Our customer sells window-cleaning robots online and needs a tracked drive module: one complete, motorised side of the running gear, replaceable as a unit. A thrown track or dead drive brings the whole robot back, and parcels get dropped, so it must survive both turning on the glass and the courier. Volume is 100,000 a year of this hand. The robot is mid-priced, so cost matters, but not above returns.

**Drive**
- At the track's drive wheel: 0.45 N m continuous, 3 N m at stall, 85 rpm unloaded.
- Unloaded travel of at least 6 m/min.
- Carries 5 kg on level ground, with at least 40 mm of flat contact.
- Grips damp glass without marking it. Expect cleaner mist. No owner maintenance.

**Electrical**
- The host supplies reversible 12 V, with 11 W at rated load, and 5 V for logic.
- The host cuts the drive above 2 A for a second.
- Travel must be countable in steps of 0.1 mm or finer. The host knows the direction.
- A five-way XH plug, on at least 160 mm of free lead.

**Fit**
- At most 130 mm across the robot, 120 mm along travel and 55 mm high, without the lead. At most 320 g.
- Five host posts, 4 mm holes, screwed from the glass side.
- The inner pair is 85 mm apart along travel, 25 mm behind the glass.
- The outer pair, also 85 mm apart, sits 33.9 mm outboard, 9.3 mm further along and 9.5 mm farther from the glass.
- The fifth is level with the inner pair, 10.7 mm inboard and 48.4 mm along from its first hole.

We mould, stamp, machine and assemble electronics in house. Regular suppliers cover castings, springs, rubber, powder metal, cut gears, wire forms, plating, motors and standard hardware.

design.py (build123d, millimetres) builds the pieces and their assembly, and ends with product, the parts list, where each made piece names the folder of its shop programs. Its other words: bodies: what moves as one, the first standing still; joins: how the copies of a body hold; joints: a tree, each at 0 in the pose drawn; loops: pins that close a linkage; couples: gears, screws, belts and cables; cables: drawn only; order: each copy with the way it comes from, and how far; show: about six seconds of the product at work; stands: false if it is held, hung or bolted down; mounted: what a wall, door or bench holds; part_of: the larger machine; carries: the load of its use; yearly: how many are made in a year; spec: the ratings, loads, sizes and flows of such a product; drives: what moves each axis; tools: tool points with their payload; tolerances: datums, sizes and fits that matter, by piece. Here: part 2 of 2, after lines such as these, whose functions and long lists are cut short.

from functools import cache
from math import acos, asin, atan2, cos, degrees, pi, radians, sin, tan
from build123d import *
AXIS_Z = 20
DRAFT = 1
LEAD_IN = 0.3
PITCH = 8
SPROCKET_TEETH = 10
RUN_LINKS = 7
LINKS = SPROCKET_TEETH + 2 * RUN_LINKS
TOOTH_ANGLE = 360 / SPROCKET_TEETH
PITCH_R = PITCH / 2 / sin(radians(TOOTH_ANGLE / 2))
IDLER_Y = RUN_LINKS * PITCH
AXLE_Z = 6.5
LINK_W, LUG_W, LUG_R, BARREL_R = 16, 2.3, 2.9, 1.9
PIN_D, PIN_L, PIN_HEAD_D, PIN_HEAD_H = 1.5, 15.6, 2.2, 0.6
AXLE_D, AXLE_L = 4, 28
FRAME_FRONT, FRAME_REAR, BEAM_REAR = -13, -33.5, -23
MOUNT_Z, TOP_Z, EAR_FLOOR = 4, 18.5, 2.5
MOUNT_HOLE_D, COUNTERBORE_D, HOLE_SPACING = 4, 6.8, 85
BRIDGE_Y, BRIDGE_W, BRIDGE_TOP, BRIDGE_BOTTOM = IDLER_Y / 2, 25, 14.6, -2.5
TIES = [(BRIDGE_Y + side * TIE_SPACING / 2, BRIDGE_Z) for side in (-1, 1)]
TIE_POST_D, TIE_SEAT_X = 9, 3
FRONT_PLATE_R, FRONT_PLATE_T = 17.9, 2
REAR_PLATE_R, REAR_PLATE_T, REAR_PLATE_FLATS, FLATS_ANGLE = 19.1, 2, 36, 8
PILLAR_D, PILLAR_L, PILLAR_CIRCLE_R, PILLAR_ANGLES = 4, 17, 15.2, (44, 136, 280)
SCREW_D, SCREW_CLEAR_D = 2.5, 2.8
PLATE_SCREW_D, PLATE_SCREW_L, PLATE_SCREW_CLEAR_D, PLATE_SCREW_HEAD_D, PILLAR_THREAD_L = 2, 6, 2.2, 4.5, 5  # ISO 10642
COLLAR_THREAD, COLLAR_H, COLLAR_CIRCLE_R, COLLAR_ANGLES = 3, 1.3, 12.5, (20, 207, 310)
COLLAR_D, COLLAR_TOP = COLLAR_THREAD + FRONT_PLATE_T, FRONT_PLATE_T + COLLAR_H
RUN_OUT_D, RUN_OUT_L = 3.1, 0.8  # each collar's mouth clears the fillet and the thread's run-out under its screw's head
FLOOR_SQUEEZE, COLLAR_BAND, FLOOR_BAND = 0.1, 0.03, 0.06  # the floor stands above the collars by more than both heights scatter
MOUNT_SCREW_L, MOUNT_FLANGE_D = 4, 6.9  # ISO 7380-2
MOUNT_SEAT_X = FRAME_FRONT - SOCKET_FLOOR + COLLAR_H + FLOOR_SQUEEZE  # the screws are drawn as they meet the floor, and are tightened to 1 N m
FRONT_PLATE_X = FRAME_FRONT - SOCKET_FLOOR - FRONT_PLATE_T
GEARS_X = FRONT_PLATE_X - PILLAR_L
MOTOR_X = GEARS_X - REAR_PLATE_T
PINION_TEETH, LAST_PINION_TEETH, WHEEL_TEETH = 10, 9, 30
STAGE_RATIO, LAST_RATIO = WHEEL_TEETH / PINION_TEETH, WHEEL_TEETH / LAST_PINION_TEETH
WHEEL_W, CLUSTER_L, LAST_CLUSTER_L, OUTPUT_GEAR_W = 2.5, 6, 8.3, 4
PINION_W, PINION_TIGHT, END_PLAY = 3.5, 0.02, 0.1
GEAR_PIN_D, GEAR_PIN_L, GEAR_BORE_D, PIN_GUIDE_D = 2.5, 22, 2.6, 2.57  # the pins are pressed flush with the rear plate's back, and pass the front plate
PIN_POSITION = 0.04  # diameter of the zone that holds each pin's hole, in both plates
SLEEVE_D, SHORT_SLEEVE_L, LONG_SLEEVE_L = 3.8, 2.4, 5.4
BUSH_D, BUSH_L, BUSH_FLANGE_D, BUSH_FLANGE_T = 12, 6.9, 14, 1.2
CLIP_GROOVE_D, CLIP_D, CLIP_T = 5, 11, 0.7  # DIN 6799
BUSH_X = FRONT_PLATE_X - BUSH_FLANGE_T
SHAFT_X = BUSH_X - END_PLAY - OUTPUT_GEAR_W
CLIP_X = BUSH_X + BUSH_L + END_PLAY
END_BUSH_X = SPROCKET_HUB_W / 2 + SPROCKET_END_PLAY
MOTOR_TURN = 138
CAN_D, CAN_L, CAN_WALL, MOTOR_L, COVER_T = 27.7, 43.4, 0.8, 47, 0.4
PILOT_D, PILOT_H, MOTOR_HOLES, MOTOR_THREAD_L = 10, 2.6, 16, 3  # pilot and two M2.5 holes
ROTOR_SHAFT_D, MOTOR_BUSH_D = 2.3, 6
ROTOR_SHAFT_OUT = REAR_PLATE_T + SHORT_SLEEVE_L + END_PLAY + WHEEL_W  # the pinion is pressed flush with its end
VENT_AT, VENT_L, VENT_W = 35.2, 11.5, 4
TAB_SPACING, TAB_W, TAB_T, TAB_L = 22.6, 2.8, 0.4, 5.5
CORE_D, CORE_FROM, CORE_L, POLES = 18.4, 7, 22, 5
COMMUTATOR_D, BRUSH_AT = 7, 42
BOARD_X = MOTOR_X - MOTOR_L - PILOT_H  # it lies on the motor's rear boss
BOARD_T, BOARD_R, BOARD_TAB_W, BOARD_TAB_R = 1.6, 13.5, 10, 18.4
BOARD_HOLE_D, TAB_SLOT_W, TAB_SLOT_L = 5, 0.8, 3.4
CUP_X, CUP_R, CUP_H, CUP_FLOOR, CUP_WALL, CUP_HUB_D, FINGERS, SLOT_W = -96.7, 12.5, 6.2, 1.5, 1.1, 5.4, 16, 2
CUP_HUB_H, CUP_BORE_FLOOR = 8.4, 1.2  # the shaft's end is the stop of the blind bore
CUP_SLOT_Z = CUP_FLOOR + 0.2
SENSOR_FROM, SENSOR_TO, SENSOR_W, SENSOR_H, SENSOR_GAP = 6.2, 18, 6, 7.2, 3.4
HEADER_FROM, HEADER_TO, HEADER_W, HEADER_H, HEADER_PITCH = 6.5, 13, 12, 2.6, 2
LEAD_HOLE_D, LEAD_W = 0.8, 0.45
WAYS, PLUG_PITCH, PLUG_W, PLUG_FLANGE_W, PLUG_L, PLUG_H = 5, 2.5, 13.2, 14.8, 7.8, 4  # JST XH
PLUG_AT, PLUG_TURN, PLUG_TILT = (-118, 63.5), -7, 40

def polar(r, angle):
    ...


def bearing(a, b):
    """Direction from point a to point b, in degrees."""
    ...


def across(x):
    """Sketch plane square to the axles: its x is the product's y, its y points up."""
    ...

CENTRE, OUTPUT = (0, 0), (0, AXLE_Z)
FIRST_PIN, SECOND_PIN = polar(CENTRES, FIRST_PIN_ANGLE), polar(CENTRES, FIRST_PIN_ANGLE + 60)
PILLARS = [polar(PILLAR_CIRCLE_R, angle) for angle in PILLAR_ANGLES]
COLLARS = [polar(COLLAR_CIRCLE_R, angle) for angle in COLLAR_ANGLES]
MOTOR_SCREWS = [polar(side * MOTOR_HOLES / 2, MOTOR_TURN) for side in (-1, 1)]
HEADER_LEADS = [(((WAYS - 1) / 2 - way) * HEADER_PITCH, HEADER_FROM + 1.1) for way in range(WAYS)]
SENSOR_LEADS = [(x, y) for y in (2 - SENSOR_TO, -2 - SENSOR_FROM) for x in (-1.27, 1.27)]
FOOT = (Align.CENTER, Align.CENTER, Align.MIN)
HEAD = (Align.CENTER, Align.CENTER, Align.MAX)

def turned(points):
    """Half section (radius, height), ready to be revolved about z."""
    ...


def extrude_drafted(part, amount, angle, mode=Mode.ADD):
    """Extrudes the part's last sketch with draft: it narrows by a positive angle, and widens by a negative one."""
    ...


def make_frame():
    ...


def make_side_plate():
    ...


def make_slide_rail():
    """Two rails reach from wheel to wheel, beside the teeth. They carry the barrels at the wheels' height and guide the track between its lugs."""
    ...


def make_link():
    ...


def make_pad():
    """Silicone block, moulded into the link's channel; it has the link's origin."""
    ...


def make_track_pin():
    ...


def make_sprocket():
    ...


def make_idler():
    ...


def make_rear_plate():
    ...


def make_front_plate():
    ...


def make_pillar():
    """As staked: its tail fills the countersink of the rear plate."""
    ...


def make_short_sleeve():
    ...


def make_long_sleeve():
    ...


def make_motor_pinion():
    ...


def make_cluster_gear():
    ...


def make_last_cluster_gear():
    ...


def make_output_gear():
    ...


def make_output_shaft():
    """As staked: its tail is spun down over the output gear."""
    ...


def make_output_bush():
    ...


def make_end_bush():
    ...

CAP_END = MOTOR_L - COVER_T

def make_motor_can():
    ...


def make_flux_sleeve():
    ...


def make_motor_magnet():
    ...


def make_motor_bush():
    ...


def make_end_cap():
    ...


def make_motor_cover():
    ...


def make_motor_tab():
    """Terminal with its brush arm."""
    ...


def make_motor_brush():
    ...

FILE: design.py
def make_rotor():
    """Shaft with its laminated core."""
    with BuildPart() as rotor:
        with BuildSketch(Plane.XY.offset(-CORE_FROM)):
            Circle(CORE_D / 2)
            Circle(CORE_D / 2 - 1.2, mode=Mode.SUBTRACT)
            with PolarLocations(CORE_D / 2, POLES, start_angle=180 / POLES):
                Rectangle(4, 1.6, mode=Mode.SUBTRACT)
            with PolarLocations(CORE_D / 4, POLES):
                Rectangle(CORE_D / 2 - 1, 2.2)
            Circle(3)
        extrude(amount=-CORE_L)
        with Locations((0, 0, ROTOR_SHAFT_OUT)):
            Cylinder(ROTOR_SHAFT_D / 2, ROTOR_SHAFT_OUT + MOTOR_X - CUP_X - CUP_BORE_FLOOR, align=HEAD)
        levels = rotor.edges().group_by(Axis.Z)
        chamfer(levels[0] + levels[-1], LEAD_IN)
        for z in (-0.1, 0.6 - CAP_END):  # thrust washers
            with Locations((0, 0, z)):
                Cylinder(2.4, 0.6 if z < -1 else 1, align=HEAD)
    return rotor.part


def make_winding():
    """Five coils with their commutator."""
    with BuildPart() as winding:
        with Locations((0, 0, 3 - CORE_FROM)):
            Cylinder(CORE_D / 2 - 1.5, CORE_L + 6, align=HEAD)
            fillet(winding.edges().filter_by(GeomType.CIRCLE), 2.5)
            Cylinder(COMMUTATOR_D / 2, BRUSH_AT + 5.5 - CORE_FROM, align=HEAD)
        add(make_rotor(), mode=Mode.SUBTRACT)
    return winding.part


def make_motor_fan():
    with BuildPart() as fan:
        with BuildSketch(Plane.XY.offset(-VENT_AT - VENT_W / 2)):
            Circle(11)
        extrude(amount=-0.6)
        with BuildSketch(Plane.XY.offset(-VENT_AT - VENT_W / 2)):
            with PolarLocations(8.5, 2 * POLES):
                Rectangle(4.8, 0.7)
        extrude(amount=VENT_W)
        Cylinder(COMMUTATOR_D / 2, 2 * MOTOR_L, mode=Mode.SUBTRACT)
    return fan.part


# ---------------------------------------------------------------- encoder: the board's tab slots lie on x, its sensor toward -y


def make_encoder_board():
    with BuildPart() as board:
        with BuildSketch():
            Circle(BOARD_R)
            Rectangle(BOARD_TAB_W, BOARD_TAB_R, align=(Align.CENTER, Align.MAX))
            Circle(BOARD_HOLE_D / 2, mode=Mode.SUBTRACT)
            with GridLocations(TAB_SPACING, 0, 2, 1):
                SlotOverall(TAB_SLOT_L, TAB_SLOT_W, rotation=90, mode=Mode.SUBTRACT)
            with Locations(*HEADER_LEADS, *SENSOR_LEADS):
                Circle(LEAD_HOLE_D / 2, mode=Mode.SUBTRACT)
        extrude(amount=BOARD_T)
    return board.part


def make_slot_sensor():
    with BuildPart() as sensor:
        with Locations((0, -SENSOR_FROM, BOARD_T)):
            Box(SENSOR_W, SENSOR_TO - SENSOR_FROM, SENSOR_H, align=(Align.CENTER, Align.MAX, Align.MIN))
        with Locations((0, CUP_WALL / 2 - CUP_R, BOARD_T + 2.5)):
            Box(SENSOR_W, SENSOR_GAP, SENSOR_H, align=FOOT, mode=Mode.SUBTRACT)
        chamfer(sensor.edges().filter_by(Axis.X).group_by(Axis.Z)[-1], 0.4)
        with Locations(*[(x, y, BOARD_T) for x, y in SENSOR_LEADS]):
            Box(LEAD_W, LEAD_W, BOARD_T + 1, align=HEAD)
    return sensor.part


def make_lead_header():
    """Board-in connector, whose wires leave along the board."""
    with BuildPart() as header:
        with Locations((0, HEADER_FROM, BOARD_T)):
            Box(HEADER_W, HEADER_TO - HEADER_FROM, HEADER_H, align=(Align.CENTER, Align.MIN, Align.MIN))
        with Locations((0, HEADER_TO, BOARD_T + HEADER_H / 2)), GridLocations(HEADER_PITCH, 0, WAYS, 1):
            Box(1.7, 6, 2, mode=Mode.SUBTRACT)
        with Locations((0, HEADER_FROM + 3, BOARD_T + HEADER_H)), GridLocations(HEADER_PITCH, 0, WAYS, 1):
            Box(1, 2, 1, mode=Mode.SUBTRACT)
        with Locations((0, HEADER_FROM + 2.5, BOARD_T + HEADER_H)), GridLocations(HEADER_W, 0, 2, 1):
            Box(0.8, 2.6, 1.4, mode=Mode.SUBTRACT)
        with Locations(*[(x, y, BOARD_T) for x, y in HEADER_LEADS]):
            Box(LEAD_W, LEAD_W, BOARD_T + 1, align=HEAD)
    return header.part


def make_encoder_cup():
    lean = CUP_H * tan(radians(DRAFT))
    with BuildPart() as cup:
        revolve(turned([(0, 0), (CUP_R - lean / 4, 0), (CUP_R, CUP_SLOT_Z), (CUP_R - lean, CUP_H), (CUP_R - CUP_WALL, CUP_H), (CUP_R - CUP_WALL - lean, CUP_FLOOR),
                        (CUP_HUB_D / 2, CUP_FLOOR), (CUP_HUB_D / 2 - lean, CUP_HUB_H), (0, CUP_HUB_H)]), Axis.Z)
        fillet(cup.edges().filter_by(GeomType.CIRCLE).group_by(Axis.Z)[0], 0.8)
        with BuildSketch(Plane.XY.offset(CUP_SLOT_Z)):
            with PolarLocations(CUP_R - CUP_WALL / 2, FINGERS):
                Rectangle(3 * CUP_WALL, SLOT_W)
        extrude_drafted(cup, CUP_H, -DRAFT, Mode.SUBTRACT)
        with Locations((0, 0, CUP_HUB_H)):
            CounterSinkHole((ROTOR_SHAFT_D - 0.08) / 2, ROTOR_SHAFT_D / 2 + LEAD_IN, CUP_HUB_H - CUP_BORE_FLOOR, 90)
    return cup.part


def make_plug():
    """JST XHP-5: the wires enter at x = 0, the mouth faces -x."""
    back = (Align.MAX, Align.CENTER, Align.MIN)
    with BuildPart() as plug:
        Box(PLUG_L, PLUG_W, PLUG_H, align=back)
        Box(0.9, PLUG_FLANGE_W, PLUG_H, align=back)
        with GridLocations(0, PLUG_PITCH, 1, WAYS):
            with Locations((0, 0, PLUG_H / 2)):
                Box(7, 1.9, 2.6, mode=Mode.SUBTRACT)
            with Locations((-PLUG_L, 0, PLUG_H / 2)):
                Box(2, 1, 1, mode=Mode.SUBTRACT)
            with Locations((2.8 - PLUG_L, 0, PLUG_H)):
                Box(2.6, 1.2, 1.4, mode=Mode.SUBTRACT)
    return plug.part


# ---------------------------------------------------------------- bought fasteners


def pan_screw(d, length, head_d, head_h, tip):
    with BuildPart() as screw:
        revolve(turned([(0, -length), (d / 2 - tip / 2, -length), (d / 2, tip - length), (d / 2, 0), (head_d / 2, 0), (head_d / 2, 0.45 * head_h), (0.3 * head_d, head_h), (0, head_h)]), Axis.Z)
        with Locations((0, 0, head_h)), PolarLocations(0, 2, angular_range=180):
            Box(d, 0.6, head_h, mode=Mode.SUBTRACT)
    return screw.part


def make_motor_screw():
    return pan_screw(SCREW_D, 5, 5, 2.1, 0.3)


def socket_screw(d, length, head, key, top):
    """Head is its outline from the shank to the rim of its top face."""
    with BuildPart() as screw:
        revolve(turned([(0, -length), (0.4 * d, -length), (d / 2, 0.1 * d - length), *head, (0, top)]), Axis.Z)
        with BuildSketch(Plane.XY.offset(top)):
            RegularPolygon(key / 2, 6, major_radius=False)
        extrude(amount=-0.4 * d, mode=Mode.SUBTRACT)
    return screw.part


def make_gearhead_screw():
    r, head_r = PLATE_SCREW_D / 2, PLATE_SCREW_HEAD_D / 2
    return socket_screw(PLATE_SCREW_D, PLATE_SCREW_L, [(r, r - head_r), (head_r, 0)], 1.3, 0)


def make_mounting_screw():
    r, flange_r = COLLAR_THREAD / 2, MOUNT_FLANGE_D / 2
    return socket_screw(COLLAR_THREAD, MOUNT_SCREW_L, [(r, 0), (flange_r, 0), (flange_r, 0.7), (2.6, 0.7), (2.1, 1.3), (1.3, 1.65)], 2, 1.65)


def make_side_screw():
    return pan_screw(2.9, 13, 5.5, 2.4, 2.3)


def dowel(d, length):
    with BuildPart() as pin:
        Cylinder(d / 2, length, align=FOOT)
        chamfer(pin.edges().filter_by(GeomType.CIRCLE), d / 10)
    return pin.part


def make_gear_pin():
    return dowel(GEAR_PIN_D, GEAR_PIN_L)


def make_idler_axle():
    return dowel(AXLE_D, AXLE_L)


def make_e_clip():
    with BuildPart() as clip:
        with BuildSketch():
            Circle(CLIP_D / 2)
            Circle(CLIP_GROOVE_D / 2, mode=Mode.SUBTRACT)
            Polygon((0, -2.05), (CLIP_D / 2, -2.05), (CLIP_D / 2, 2.05), (0, 2.05), align=None, mode=Mode.SUBTRACT)
        extrude(amount=CLIP_T)
    return clip.part


# ---------------------------------------------------------------- places

HOME = Pos(0, 0, AXIS_Z)


def on_axis(x, spot=CENTRE, turn=0):
    """Place of a piece whose own z lies along the product's x."""
    return HOME * across(x).location * Pos(*spot) * Rot(0, 0, turn)


def point(x, spot):
    return [x, spot[0], spot[1] + AXIS_Z]


def meshed(driven_at, driven_turn, pinion_at, pinion_teeth):
    """The turn of a pinion at which it meshes with a wheel that stands at driven_turn."""
    line = bearing(driven_at, pinion_at)
    return line + 180 + 180 / pinion_teeth + (line - driven_turn) * WHEEL_TEETH / pinion_teeth


OUTPUT_TURN = 90
THIRD_TURN = meshed(OUTPUT, OUTPUT_TURN, FIRST_PIN, LAST_PINION_TEETH)
SECOND_TURN = meshed(FIRST_PIN, THIRD_TURN, SECOND_PIN, PINION_TEETH)
FIRST_TURN = meshed(SECOND_PIN, SECOND_TURN, FIRST_PIN, PINION_TEETH)
PINION_TURN = meshed(FIRST_PIN, FIRST_TURN, CENTRE, PINION_TEETH)
FIRST_X = GEARS_X + SHORT_SLEEVE_L + END_PLAY
SECOND_X = GEARS_X + LONG_SLEEVE_L + END_PLAY
THIRD_X = FIRST_X + CLUSTER_L + END_PLAY
MOTOR_AT = on_axis(MOTOR_X, turn=MOTOR_TURN)
BOARD_AT = on_axis(BOARD_X, turn=MOTOR_TURN) * Rot(180, 0, 0)
PLUG_PLACE = Pos(*PLUG_AT, PLUG_FLANGE_W / 2 * sin(radians(PLUG_TILT))) * Rot(0, 0, PLUG_TURN) * Rot(PLUG_TILT, 0, 0)


def track_pins():
    """(y, z) of each pin: from the sprocket's top along the ground run, round the idler and back."""
    half = [(k * PITCH - IDLER_Y / 2, PITCH_R) for k in range(RUN_LINKS)]
    half += [(IDLER_Y / 2 + y, z) for y, z in (polar(PITCH_R, 90 - k * TOOTH_ANGLE) for k in range(SPROCKET_TEETH // 2))]
    return [(IDLER_Y / 2 + side * y, AXLE_Z + side * z) for side in (1, -1) for y, z in half]


PINS = track_pins()
LINK_PLACES = [Pos(*point(0, a)) * Rot(bearing(a, b), 0, 0) for a, b in zip(PINS, PINS[1:] + PINS[:1])]

if __name__ == "__main__":
    link, pad, track_pin, cluster_gear = make_link(), make_pad(), make_track_pin(), make_cluster_gear()
    pillar, gear_pin, long_sleeve = make_pillar(), make_gear_pin(), make_long_sleeve()
    motor_screw, gearhead_screw, mounting_screw, side_screw = make_motor_screw(), make_gearhead_screw(), make_mounting_screw(), make_side_screw()
    magnet, motor_bush, tab, brush = make_motor_magnet(), make_motor_bush(), make_motor_tab(), make_motor_brush()
    assembly = Compound(children=[
        HOME * make_frame(),  # Frame-1
        HOME * make_side_plate(),  # Side plate-1
        HOME * make_slide_rail(),  # Slide rail-1
        *[on_axis(TIE_SEAT_X, tie) * side_screw for tie in TIES],  # Side screw
        on_axis(END_BUSH_X, OUTPUT) * make_end_bush(),  # End bush-1
        on_axis(FRAME_FRONT, (IDLER_Y, AXLE_Z)) * make_idler_axle(),  # Idler axle-1
        on_axis(0, (IDLER_Y, AXLE_Z), OUTPUT_TURN) * make_idler(),  # Idler-1
        on_axis(0, OUTPUT, OUTPUT_TURN) * make_sprocket(),  # Sprocket-1
        *[place * link for place in LINK_PLACES],  # Link
        *[place * pad for place in LINK_PLACES],  # Pad
        *[on_axis(PIN_HEAD_H + 0.1 - LINK_W / 2, spot) * track_pin for spot in PINS],  # Track pin
        on_axis(MOTOR_X) * make_rear_plate(),  # Rear plate-1
        on_axis(FRONT_PLATE_X) * make_front_plate(),  # Front plate-1
        *[on_axis(GEARS_X, spot) * pillar for spot in PILLARS],  # Pillar
        *[on_axis(FRONT_PLATE_X + FRONT_PLATE_T, spot) * gearhead_screw for spot in PILLARS],  # Gearhead screw
        *[on_axis(MOUNT_SEAT_X, spot) * mounting_screw for spot in COLLARS],  # Mounting screw
        *[on_axis(MOTOR_X, spot) * gear_pin for spot in (FIRST_PIN, SECOND_PIN)],  # Gear pin
        on_axis(GEARS_X, FIRST_PIN) * make_short_sleeve(),  # Short sleeve-1
        *[on_axis(x, SECOND_PIN) * long_sleeve for x in (GEARS_X, FRONT_PLATE_X - LONG_SLEEVE_L)],  # Long sleeve
        on_axis(MOTOR_X + ROTOR_SHAFT_OUT - PINION_W, CENTRE, PINION_TURN) * make_motor_pinion(),  # Motor pinion-1
        on_axis(FIRST_X, FIRST_PIN, FIRST_TURN) * cluster_gear,  # Cluster gear-1
        on_axis(SECOND_X, SECOND_PIN, SECOND_TURN) * cluster_gear,  # Cluster gear-2
        on_axis(THIRD_X, FIRST_PIN, THIRD_TURN) * make_last_cluster_gear(),  # Last cluster gear-1
        on_axis(SHAFT_X, OUTPUT, OUTPUT_TURN) * make_output_gear(),  # Output gear-1
        on_axis(SHAFT_X, OUTPUT, OUTPUT_TURN) * make_output_shaft(),  # Output shaft-1
        on_axis(BUSH_X, OUTPUT) * make_output_bush(),  # Output bush-1
        on_axis(CLIP_X, OUTPUT, -OUTPUT_TURN) * make_e_clip(),  # E-clip-1
        *[on_axis(GEARS_X, spot) * motor_screw for spot in MOTOR_SCREWS],  # Motor screw
        MOTOR_AT * make_motor_can(),  # Motor can-1
        MOTOR_AT * make_flux_sleeve(),  # Flux sleeve-1
        MOTOR_AT * make_end_cap(),  # End cap-1
        MOTOR_AT * make_motor_cover(),  # Motor cover-1
        *[MOTOR_AT * Rot(0, 0, turn) * magnet for turn in (0, 180)],  # Motor magnet
        *[MOTOR_AT * Pos(0, 0, z) * motor_bush for z in (0, -CAP_END - 0.1 - PILOT_H)],  # Motor bush
        *[MOTOR_AT * Rot(0, 0, turn) * tab for turn in (0, 180)],  # Motor tab
        *[MOTOR_AT * Rot(0, 0, turn) * brush for turn in (0, 180)],  # Motor brush
        MOTOR_AT * make_rotor(),  # Rotor-1
        MOTOR_AT * make_winding(),  # Winding-1
        MOTOR_AT * make_motor_fan(),  # Motor fan-1
        BOARD_AT * make_encoder_board(),  # Encoder board-1
        BOARD_AT * make_slot_sensor(),  # Slot sensor-1
        BOARD_AT * make_lead_header(),  # Lead header-1
        on_axis(CUP_X) * make_encoder_cup(),  # Encoder cup-1
        PLUG_PLACE * make_plug(),  # Plug-1
    ])


def copies(name, count):
    return [f"{name}-{k + 1}" for k in range(count)]


def hinge(name, on, moves, x, spot, **more):
    return {"name": name, "type": "hinge", "on": on, "moves": moves, "at": point(x, spot), "axis": [1, 0, 0], **more}


BACK_BEND, FULL_BEND = 5.5, 90  # a free hinge of the track turns so far before its links meet
WRAP = SPROCKET_TEETH // 2


def heading(past):
    """How far a link has turned, when its leading pin is so many pitches past the sprocket's top. The runs stay level; a link tips as it enters or leaves a wheel."""
    halves, past = divmod(past, LINKS / 2)

    def tipped(part):
        return degrees(asin(PITCH_R * (1 - cos(radians(part * TOOTH_ANGLE))) / PITCH))

    if past < 1:
        return 180 * halves + tipped(past)
    if past < WRAP:
        return 180 * halves + (past - 0.5) * TOOTH_ANGLE
    return 180 * (halves + 1) - tipped(max(WRAP + 1 - past, 0))


def bend(k, turn=0):
    """The track's bend at pin k (from 0) once the sprocket has made this turn: none on the runs, one tooth's angle on the wheels."""
    past = turn / TOOTH_ANGLE - k
    return round(heading(past + 1) - heading(past), 6)


def track_pose(turn):
    """Every joint of the running gear at this turn of the sprocket, while the first pin lies in its seat."""
    return {"sprocket": turn, "seat": round(heading(turn / TOOTH_ANGLE) - turn, 6), **{f"pin {k + 1}": bend(k) - bend(k, turn) for k in range(1, LINKS)}}


def track_show():
    turns = [k * TOOTH_ANGLE / 4 for k in range(4 * WRAP + 1)]
    turns += turns[-2::-1]
    return [{"move": track_pose(turn), "seconds": 0.15, "steady": True} for turn in turns[1:]]


def track_half(name, first, inside, inward):
    """One run is pinned up straight, its rail and wheel are laid on, and the next links are pinned on and folded round it."""
    steps = []
    for k in range(first, first + LINKS // 2):
        # Each pad is moulded into its link, not pushed in
        shoe = [{"put": [f"Link-{k + 1}"]}, {"put": [f"Pad-{k + 1}"], "from": list(LINK_PLACES[k].z_axis.direction), "travel": 10}]
        steps += [{"group": f"shoe {k + 1}", "steps": shoe}, {"put": [f"@shoe {k + 1}"]}]
        if k > first:
            steps[-1].update({"from": list(LINK_PLACES[k - 1].y_axis.direction), "travel": 12})
            if bend(k):
                steps[-1]["turn"] = {"at": point(0, PINS[k]), "axis": [1, 0, 0], "angle": bend(k)}
            steps.append({"put": [f"Track pin-{k + 1}"], "from": [-1, 0, 0], "travel": 20})
        if k == first + RUN_LINKS - 1:
            steps += [{"put": [copy], "from": [0, 0, inward], "travel": 30} for copy in inside]
    return {"group": name, "steps": steps}


# The lead: points along each wire, from the header to the plug
PAIR_PATH = [(-84, 12.5, 35), (-77, 20, 36), (-62, 35, 33), (-54, 47, 30), (-48, 64, 26), (-44, 84, 22), (-42, 101, 19), (-45, 110, 17), (-52, 111, 15), (-67, 99, 11),
             (-79, 92, 10), (-88, 82, 10), (-97, 72, 10), (-103, 63, 9), (-109, 59, 6)]
SIGNAL_PATHS = {
    "#2a62c4 plastic": [(-78, 18, 31), (-55, 33, 31), (-47, 44, 31), (-43, 64, 30), (-44, 86, 30), (-53, 99, 29), (-68, 103, 26), (-80, 92, 23), (-87, 79, 17), (-93, 69, 8), (-102, 65, 3.5)],
    "#4a2c20 plastic": [(-77, 20, 29), (-52, 32, 29), (-45, 42, 31), (-40, 63, 32), (-42, 82, 33), (-52, 91, 32), (-67, 93, 28), (-79, 87, 23), (-86, 76, 16), (-92, 72, 7), (-101, 69, 3)],
    "#f2f0e8 plastic": [(-77, 22, 27), (-52, 36, 27), (-45, 47, 27), (-40, 67, 28), (-40, 90, 29), (-46, 97, 30), (-61, 94, 32), (-76, 85, 27), (-83, 81, 14), (-91, 76, 4.5), (-102, 72, 3.5)],
}
POWER_WIRE_D, SIGNAL_WIRE_D, TWISTS = 1.6, 1.3, 7.5


def wire_ends(way):
    """Where a wire leaves the header and enters the plug, and its direction at both."""
    start = BOARD_AT * Pos(HEADER_LEADS[way][0], HEADER_TO - 2.5, BOARD_T + HEADER_H / 2)
    end = PLUG_PLACE * Pos(-3, (way - (WAYS - 1) / 2) * PLUG_PITCH, PLUG_H / 2)
    return start.position, start.y_axis.direction, end.position, -end.x_axis.direction


def cable(d, finish, way, points):
    start, out, end, into = wire_ends(way)
    line = Spline(start, start + out * 3, *points, end - into * 5, end, tangents=(out, into), tangent_scalars=(1, 1))
    steps = round(line.length / 4)
    return {"d": d, "finish": finish, "through": [["frame", list(line @ (k / steps)), list(line % (k / steps))] for k in range(steps + 1)]}


def twisted(phase):
    """Points of one wire of the twisted pair."""
    line, count = Spline(*PAIR_PATH), round(8 * TWISTS)
    points = []
    for k in range(count + 1):
        along = line % (k / count)
        side = along.cross(Vector(0, 0, 1)).normalized()
        a, b = polar(POWER_WIRE_D / 2 + 0.15, phase - 360 * TWISTS * k / count)
        points.append(line @ (k / count) + side * a + side.cross(along) * b)
    return points


MOTOR = "395 brushed DC motor 12 V, 7650 rpm, 0.3 A unloaded, with knurled rear shaft"
WHITE, BLACK, ACETAL = "#efede6 plastic", "#1b1a1a plastic", "acetal (POM)"


def made(folder, material, finish, **more):
    return {"folder": folder, "material": material, "finish": finish, **more}


def motor_part(material, finish, grams, **more):
    return {"bought": MOTOR, "material": material, "finish": finish, "grams": grams, **more}


product = {
    "name": "Tracked drive module of a window-cleaning robot",
    "yearly": 100000,
    "pieces": {
        "Frame": made("frame", ACETAL, WHITE),
        "Side plate": made("side_plate", ACETAL, WHITE),
        "Slide rail": made("slide_rail", ACETAL, WHITE),
        "Sprocket": made("sprocket", ACETAL, WHITE),
        "Idler": made("idler", ACETAL, WHITE),
        "Link": made("link", "PA6-GF30", BLACK),
        "Pad": made("pad", "silicone", "#c9cccd rubber"),
        "Track pin": made("track_pin", "stainless steel 304", "stainless steel"),
        "Rear plate": made("rear_plate", "steel DC01", "zinc steel"),
        "Front plate": made("front_plate", "steel DC01", "zinc steel", threads=[
            {"male": False, "d": COLLAR_THREAD, "pitch": 0.5, "from": [*spot, COLLAR_TOP - RUN_OUT_L], "to": [*spot, 0]} for spot in COLLARS]),
        "Pillar": made("pillar", "cold-heading steel C10C", "zinc steel", set=True,
                       threads=[{"male": False, "d": PLATE_SCREW_D, "pitch": 0.4, "from": [0, 0, PILLAR_L], "to": [0, 0, PILLAR_L - PILLAR_THREAD_L]}]),
        "Short sleeve": made("short_sleeve", "brass C360", "brass"),
        "Long sleeve": made("long_sleeve", "brass C360", "brass"),
        "Motor pinion": made("motor_pinion", "brass C360", "brass"),
        "Cluster gear": made("cluster_gear", "alloy steel 42CrMo4", "steel"),
        "Last cluster gear": made("last_cluster_gear", "alloy steel 42CrMo4", "steel"),
        "Output gear": made("output_gear", "alloy steel 42CrMo4", "steel"),
        "Output shaft": made("output_shaft", "stainless steel 420", "stainless steel", set=True),
        "Output bush": made("output_bush", "sintered bronze", "bronze"),
        "End bush": made("end_bush", "sintered bronze", "bronze"),
        "Encoder board": made("encoder_board", "FR4", "#2f7d3a plastic"),
        "Encoder cup": made("encoder_cup", ACETAL, BLACK),
        "Side screw": {"bought": "TAPPING 2.9x13"},
        # The machine screws go in with thread-locking compound, which is not listed as a join
        "Gearhead screw": {"bought": f"ISO10642 M{PLATE_SCREW_D}x{PLATE_SCREW_L}"},
        "Mounting screw": {"bought": f"flanged button head socket screw ISO 7380-2 M{COLLAR_THREAD}x{MOUNT_SCREW_L}", "material": "steel", "finish": "blackened steel", "grams": 0.5,
                           "threads": [{"male": True, "d": COLLAR_THREAD, "pitch": 0.5, "from": [0, 0, 0], "to": [0, 0, -MOUNT_SCREW_L]}]},
        "Motor screw": {"bought": "ISO7045 M2.5x5"},
        "Gear pin": {"bought": f"hardened and ground dowel pin ISO 8734 {GEAR_PIN_D} m6 x {GEAR_PIN_L}", "material": "bearing steel 100Cr6", "finish": "steel", "grams": 0.85},
        "Idler axle": {"bought": f"ISO2338 {AXLE_D}x{AXLE_L}", "finish": "stainless steel"},
        "E-clip": {"bought": f"DIN6799 {CLIP_GROOVE_D}"},
        "Motor can": motor_part("steel", "zinc steel", 27, threads=[
            {"male": False, "d": SCREW_D, "pitch": 0.45, "from": [x, 0, 0], "to": [x, 0, -MOTOR_THREAD_L]} for x in (-MOTOR_HOLES / 2, MOTOR_HOLES / 2)]),
        "Flux sleeve": motor_part("steel", "zinc steel", 14),
        "End cap": motor_part("PA6", "#ece7d6 plastic", 1.5),
        "Motor cover": motor_part("steel", "zinc steel", 2),
        "Motor magnet": motor_part("ferrite", "#2a2a2c plastic", 11),
        "Motor bush": motor_part("bronze", "bronze", 0.4),
        "Motor tab": motor_part("brass", "brass", 0.2),
        "Motor brush": motor_part("carbon", BLACK, 0.1),
        "Rotor": motor_part("steel", "steel", 24),
        "Winding": motor_part("copper", "copper", 15),
        "Motor fan": motor_part("PA6", "#3a3a3a plastic", 0.4),
        "Slot sensor": {"bought": "slot photo-interrupter, infrared LED and phototransistor, 5 V", "material": "PC", "finish": BLACK, "grams": 0.6},
        "Lead header": {"bought": "board-in connector, 5 ways, 2 mm pitch, side entry, 3 A", "material": "PA6", "finish": WHITE, "grams": 0.4},
        "Plug": {"bought": "JST XHP-5 plug with crimped contacts, 3 A", "material": "PA6", "finish": "#f1ecdc plastic", "grams": 0.6},
    },

    "bodies": {
        "frame": ["Frame-1"],
        "output": ["Output shaft-1", "Output gear-1", "E-clip-1", "Sprocket-1"],
        "third gear": ["Last cluster gear-1"],
        "second gear": ["Cluster gear-2"],
        "first gear": ["Cluster gear-1"],
        "rotor": ["Rotor-1", "Winding-1", "Motor fan-1", "Motor pinion-1", "Encoder cup-1"],
        "idler": ["Idler-1"],
        **{f"link {k}": [f"Link-{k}", f"Pad-{k}", f"Track pin-{k}"] for k in range(1, LINKS + 1)},
    },
    "joins": [
        ["End bush-1", "Side plate-1", "press"], ["Idler axle-1", "Frame-1", "press"], ["Output bush-1", "Front plate-1", "press"],
        ["Output shaft-1", "Output gear-1", "stake"], ["E-clip-1", "Output shaft-1", "snap"],
        ["Motor pinion-1", "Rotor-1", "press"], ["Encoder cup-1", "Rotor-1", "press"],
        ["Slot sensor-1", "Encoder board-1", "solder"], ["Lead header-1", "Encoder board-1", "solder"],
        *[[tab, "Encoder board-1", "solder"] for tab in copies("Motor tab", 2)],
        *[[pin, "Rear plate-1", "press"] for pin in copies("Gear pin", 2)],
        *[[pillar, "Rear plate-1", "stake"] for pillar in copies("Pillar", 3)],
        *[[f"Pad-{k}", f"Link-{k}", "overmould"] for k in range(1, LINKS + 1)],
        *[[f"Track pin-{k}", f"Link-{k}", "press"] for k in range(1, LINKS + 1)],
    ],
    "joints": [
        hinge("sprocket", "frame", "output", BUSH_X + BUSH_L / 2, OUTPUT),
        hinge("third gear", "frame", "third gear", THIRD_X + LAST_CLUSTER_L / 2, FIRST_PIN),
        hinge("second gear", "frame", "second gear", SECOND_X + CLUSTER_L / 2, SECOND_PIN),
        hinge("first gear", "frame", "first gear", FIRST_X + CLUSTER_L / 2, FIRST_PIN),
        hinge("rotor", "frame", "rotor", MOTOR_X + PILOT_H / 2, CENTRE),
        hinge("idler", "frame", "idler", 0, (IDLER_Y, AXLE_Z)),
        hinge("seat", "output", "link 1", 0, PINS[0], limp=True, range=[-TOOTH_ANGLE / 2, TOOTH_ANGLE / 2]),
        *[hinge(f"pin {k + 1}", f"link {k}", f"link {k + 1}", 0, PINS[k], limp=True, range=[bend(k) - FULL_BEND, bend(k) + BACK_BEND]) for k in range(1, LINKS)],
    ],
    "loops": [{"between": [f"link {LINKS}", "link 1"], "at": point(0, PINS[0]), "axis": [1, 0, 0]}],
    "couples": [
        {"follows": "idler", "drive": "sprocket", "ratio": 1, "between": ["Idler-1", "Sprocket-1"]},  # both mesh with the track
        {"follows": "third gear", "drive": "sprocket", "ratio": -LAST_RATIO, "between": ["Last cluster gear-1", "Output gear-1"]},
        {"follows": "second gear", "drive": "third gear", "ratio": -STAGE_RATIO, "between": ["Cluster gear-2", "Last cluster gear-1"]},
        {"follows": "first gear", "drive": "second gear", "ratio": -STAGE_RATIO, "between": ["Cluster gear-1", "Cluster gear-2"]},
        {"follows": "rotor", "drive": "first gear", "ratio": -STAGE_RATIO, "between": ["Motor pinion-1", "Cluster gear-1"]},
    ],
    "drives": [{"joint": "sprocket", "by": ["Motor can-1", "Rotor-1"], "rated": 0.45, "peak": 3, "speed": 510, "brake": False}],
    "tools": [{"on": "Frame-1", "at": point(0, (BRIDGE_Y, MOUNT_Z)), "payload_kg": 5}],  # carried on level ground, not on glass
    # Rails, both from the host through the plug:
    #   12 V, 0.3 A unloaded, 0.9 A rated, from the host's reversing bridge: green (way 1) and yellow (way 2), AWG 22, to the motor's tabs
    #   5 V, 15 mA, from the host's logic: blue (way 3) and brown (way 4, ground) to the slot sensor; white (way 5) takes its pulses to a timer input
    # The connectors bear 3 A without end, and the 4 A of a start or stall for the moment that it lasts.
    # The host must cut the drive when the pulses fail, or when over 2 A flow for a second.
    # Fuse and stop circuit are in the host. There is no brake.
    "cables": [
        cable(POWER_WIRE_D, "#2f9a45 plastic", 0, twisted(0)),
        cable(POWER_WIRE_D, "#e6d53c plastic", 1, twisted(180)),
        *[cable(SIGNAL_WIRE_D, finish, 2 + k, path) for k, (finish, path) in enumerate(SIGNAL_PATHS.items())],
    ],
    "order": [
        {"put": ["Frame-1"]},
        {"group": "gearmotor", "steps": [
            {"put": ["Rear plate-1"]},
            {"put": copies("Pillar", 3), "from": [1, 0, 0], "travel": 10},
            {"put": copies("Gear pin", 2), "from": [1, 0, 0], "travel": 10},
            {"group": "motor", "steps": [
                {"put": ["Motor can-1", "Flux sleeve-1", "End cap-1", "Motor cover-1", *copies("Motor magnet", 2), *copies("Motor bush", 2),
                         *copies("Motor tab", 2), *copies("Motor brush", 2), "Rotor-1", "Winding-1", "Motor fan-1"]},
                # Pinion and cup are each pressed on with the shaft's other end on the anvil
                {"put": ["Motor pinion-1"], "from": [1, 0, 0], "travel": 10},
                {"group": "board", "steps": [
                    {"put": ["Encoder board-1"]},
                    {"put": ["Slot sensor-1", "Lead header-1"], "from": [-1, 0, 0], "travel": 10}]},
                {"put": ["@board"], "from": [-1, 0, 0], "travel": 20},
                {"put": ["Encoder cup-1"], "from": [-1, 0, 0], "travel": 15}]},
            {"put": ["@motor"], "from": [-1, 0, 0], "travel": 15},
            {"put": copies("Motor screw", 2), "from": [1, 0, 0], "travel": 25},
            *[{"put": [name], "from": [1, 0, 0], "travel": 25} for name in ("Short sleeve-1", "Long sleeve-1", "Cluster gear-1", "Cluster gear-2", "Last cluster gear-1", "Long sleeve-2")],
            {"group": "output", "steps": [
                {"put": ["Front plate-1"]},
                {"put": ["Output bush-1"], "from": [-1, 0, 0], "travel": 10},
                {"group": "shaft", "steps": [{"put": ["Output gear-1"]}, {"put": ["Output shaft-1"], "from": [1, 0, 0], "travel": 10}]},
                {"put": ["@shaft"], "from": [-1, 0, 0], "travel": 40},
                {"put": ["E-clip-1"], "from": [0, 0, 1], "travel": 12}]},
            {"put": ["@output"], "from": [1, 0, 0], "travel": 15},
            {"put": copies("Gearhead screw", 3), "from": [1, 0, 0], "travel": 35}]},
        {"put": ["@gearmotor"], "from": [-1, 0, 0], "travel": 55},
        {"put": copies("Mounting screw", 3), "from": [1, 0, 0], "travel": 35},
        {"put": ["Idler axle-1"], "from": [1, 0, 0], "travel": 30},
        {"group": "track", "steps": [
            track_half("sprocket half", LINKS // 2, ["Sprocket-1"], 1),
            {"put": ["@sprocket half"]},
            track_half("idler half", 0, ["Slide rail-1", "Idler-1"], -1),
            {"put": ["@idler half"], "from": [0, 1, 0], "travel": 80},
            {"put": ["Track pin-1", f"Track pin-{LINKS // 2 + 1}"], "from": [-1, 0, 0], "travel": 20}]},
        {"put": ["@track"], "from": [1, 0, 0], "travel": 35},
        {"group": "side", "steps": [{"put": ["Side plate-1"]}, {"put": ["End bush-1"], "from": [-1, 0, 0], "travel": 10}]},
        {"put": ["@side"], "from": [1, 0, 0], "travel": 20},
        {"put": copies("Side screw", 2), "from": [1, 0, 0], "travel": 30},
        {"put": ["Plug-1"], "from": [0, 0, 1], "travel": 10},
    ],
    "show": track_show(),
    "carries": [{"on": copies("Pad", RUN_LINKS), "newtons": 50}],  # the ground run, which lies on the slide rail
    "spec": {
        "grams": 265, "volts": 12, "watts": 11,
        "mates": [["Side plate-1", f"holes {HOLE_SPACING}"], ["Frame-1", f"holes {HOLE_SPACING}"]],
        "loads": [{"joint": "sprocket", "newton_metres": 0.45}],
    },
    "tolerances": {
        "Rear plate": {"datums": [[0, -PILLAR_CIRCLE_R, REAR_PLATE_T], [0, 0, REAR_PLATE_T / 2], [*FIRST_PIN, REAR_PLATE_T / 2]],
                       "features": [{"at": [*spot, REAR_PLATE_T / 2], "size": "H7", "position": PIN_POSITION} for spot in (FIRST_PIN, SECOND_PIN)]},
        "Front plate": {"datums": [[*CENTRE, FRONT_PLATE_T], [*OUTPUT, FRONT_PLATE_T / 2], [*FIRST_PIN, FRONT_PLATE_T / 2]],
                        "features": [*[{"at": [*spot, FRONT_PLATE_T / 2], "size": "H7", "position": PIN_POSITION} for spot in (FIRST_PIN, SECOND_PIN)],
                                     *[{"at": [x, y + COLLAR_D / 2 - LEAD_IN, COLLAR_TOP], "place": COLLAR_BAND} for x, y in COLLARS]]},
        "Frame": {"features": [{"at": [MOUNT_SEAT_X, y, z + MOUNT_FLANGE_D / 2 - LEAD_IN], "place": FLOOR_BAND} for y, z in COLLARS]},
    },
    "stands": False,
    "mounted": ["Frame-1"],  # the host's posts hold the side plate too, on a lower level
    "part_of": "window-cleaning robot",
}
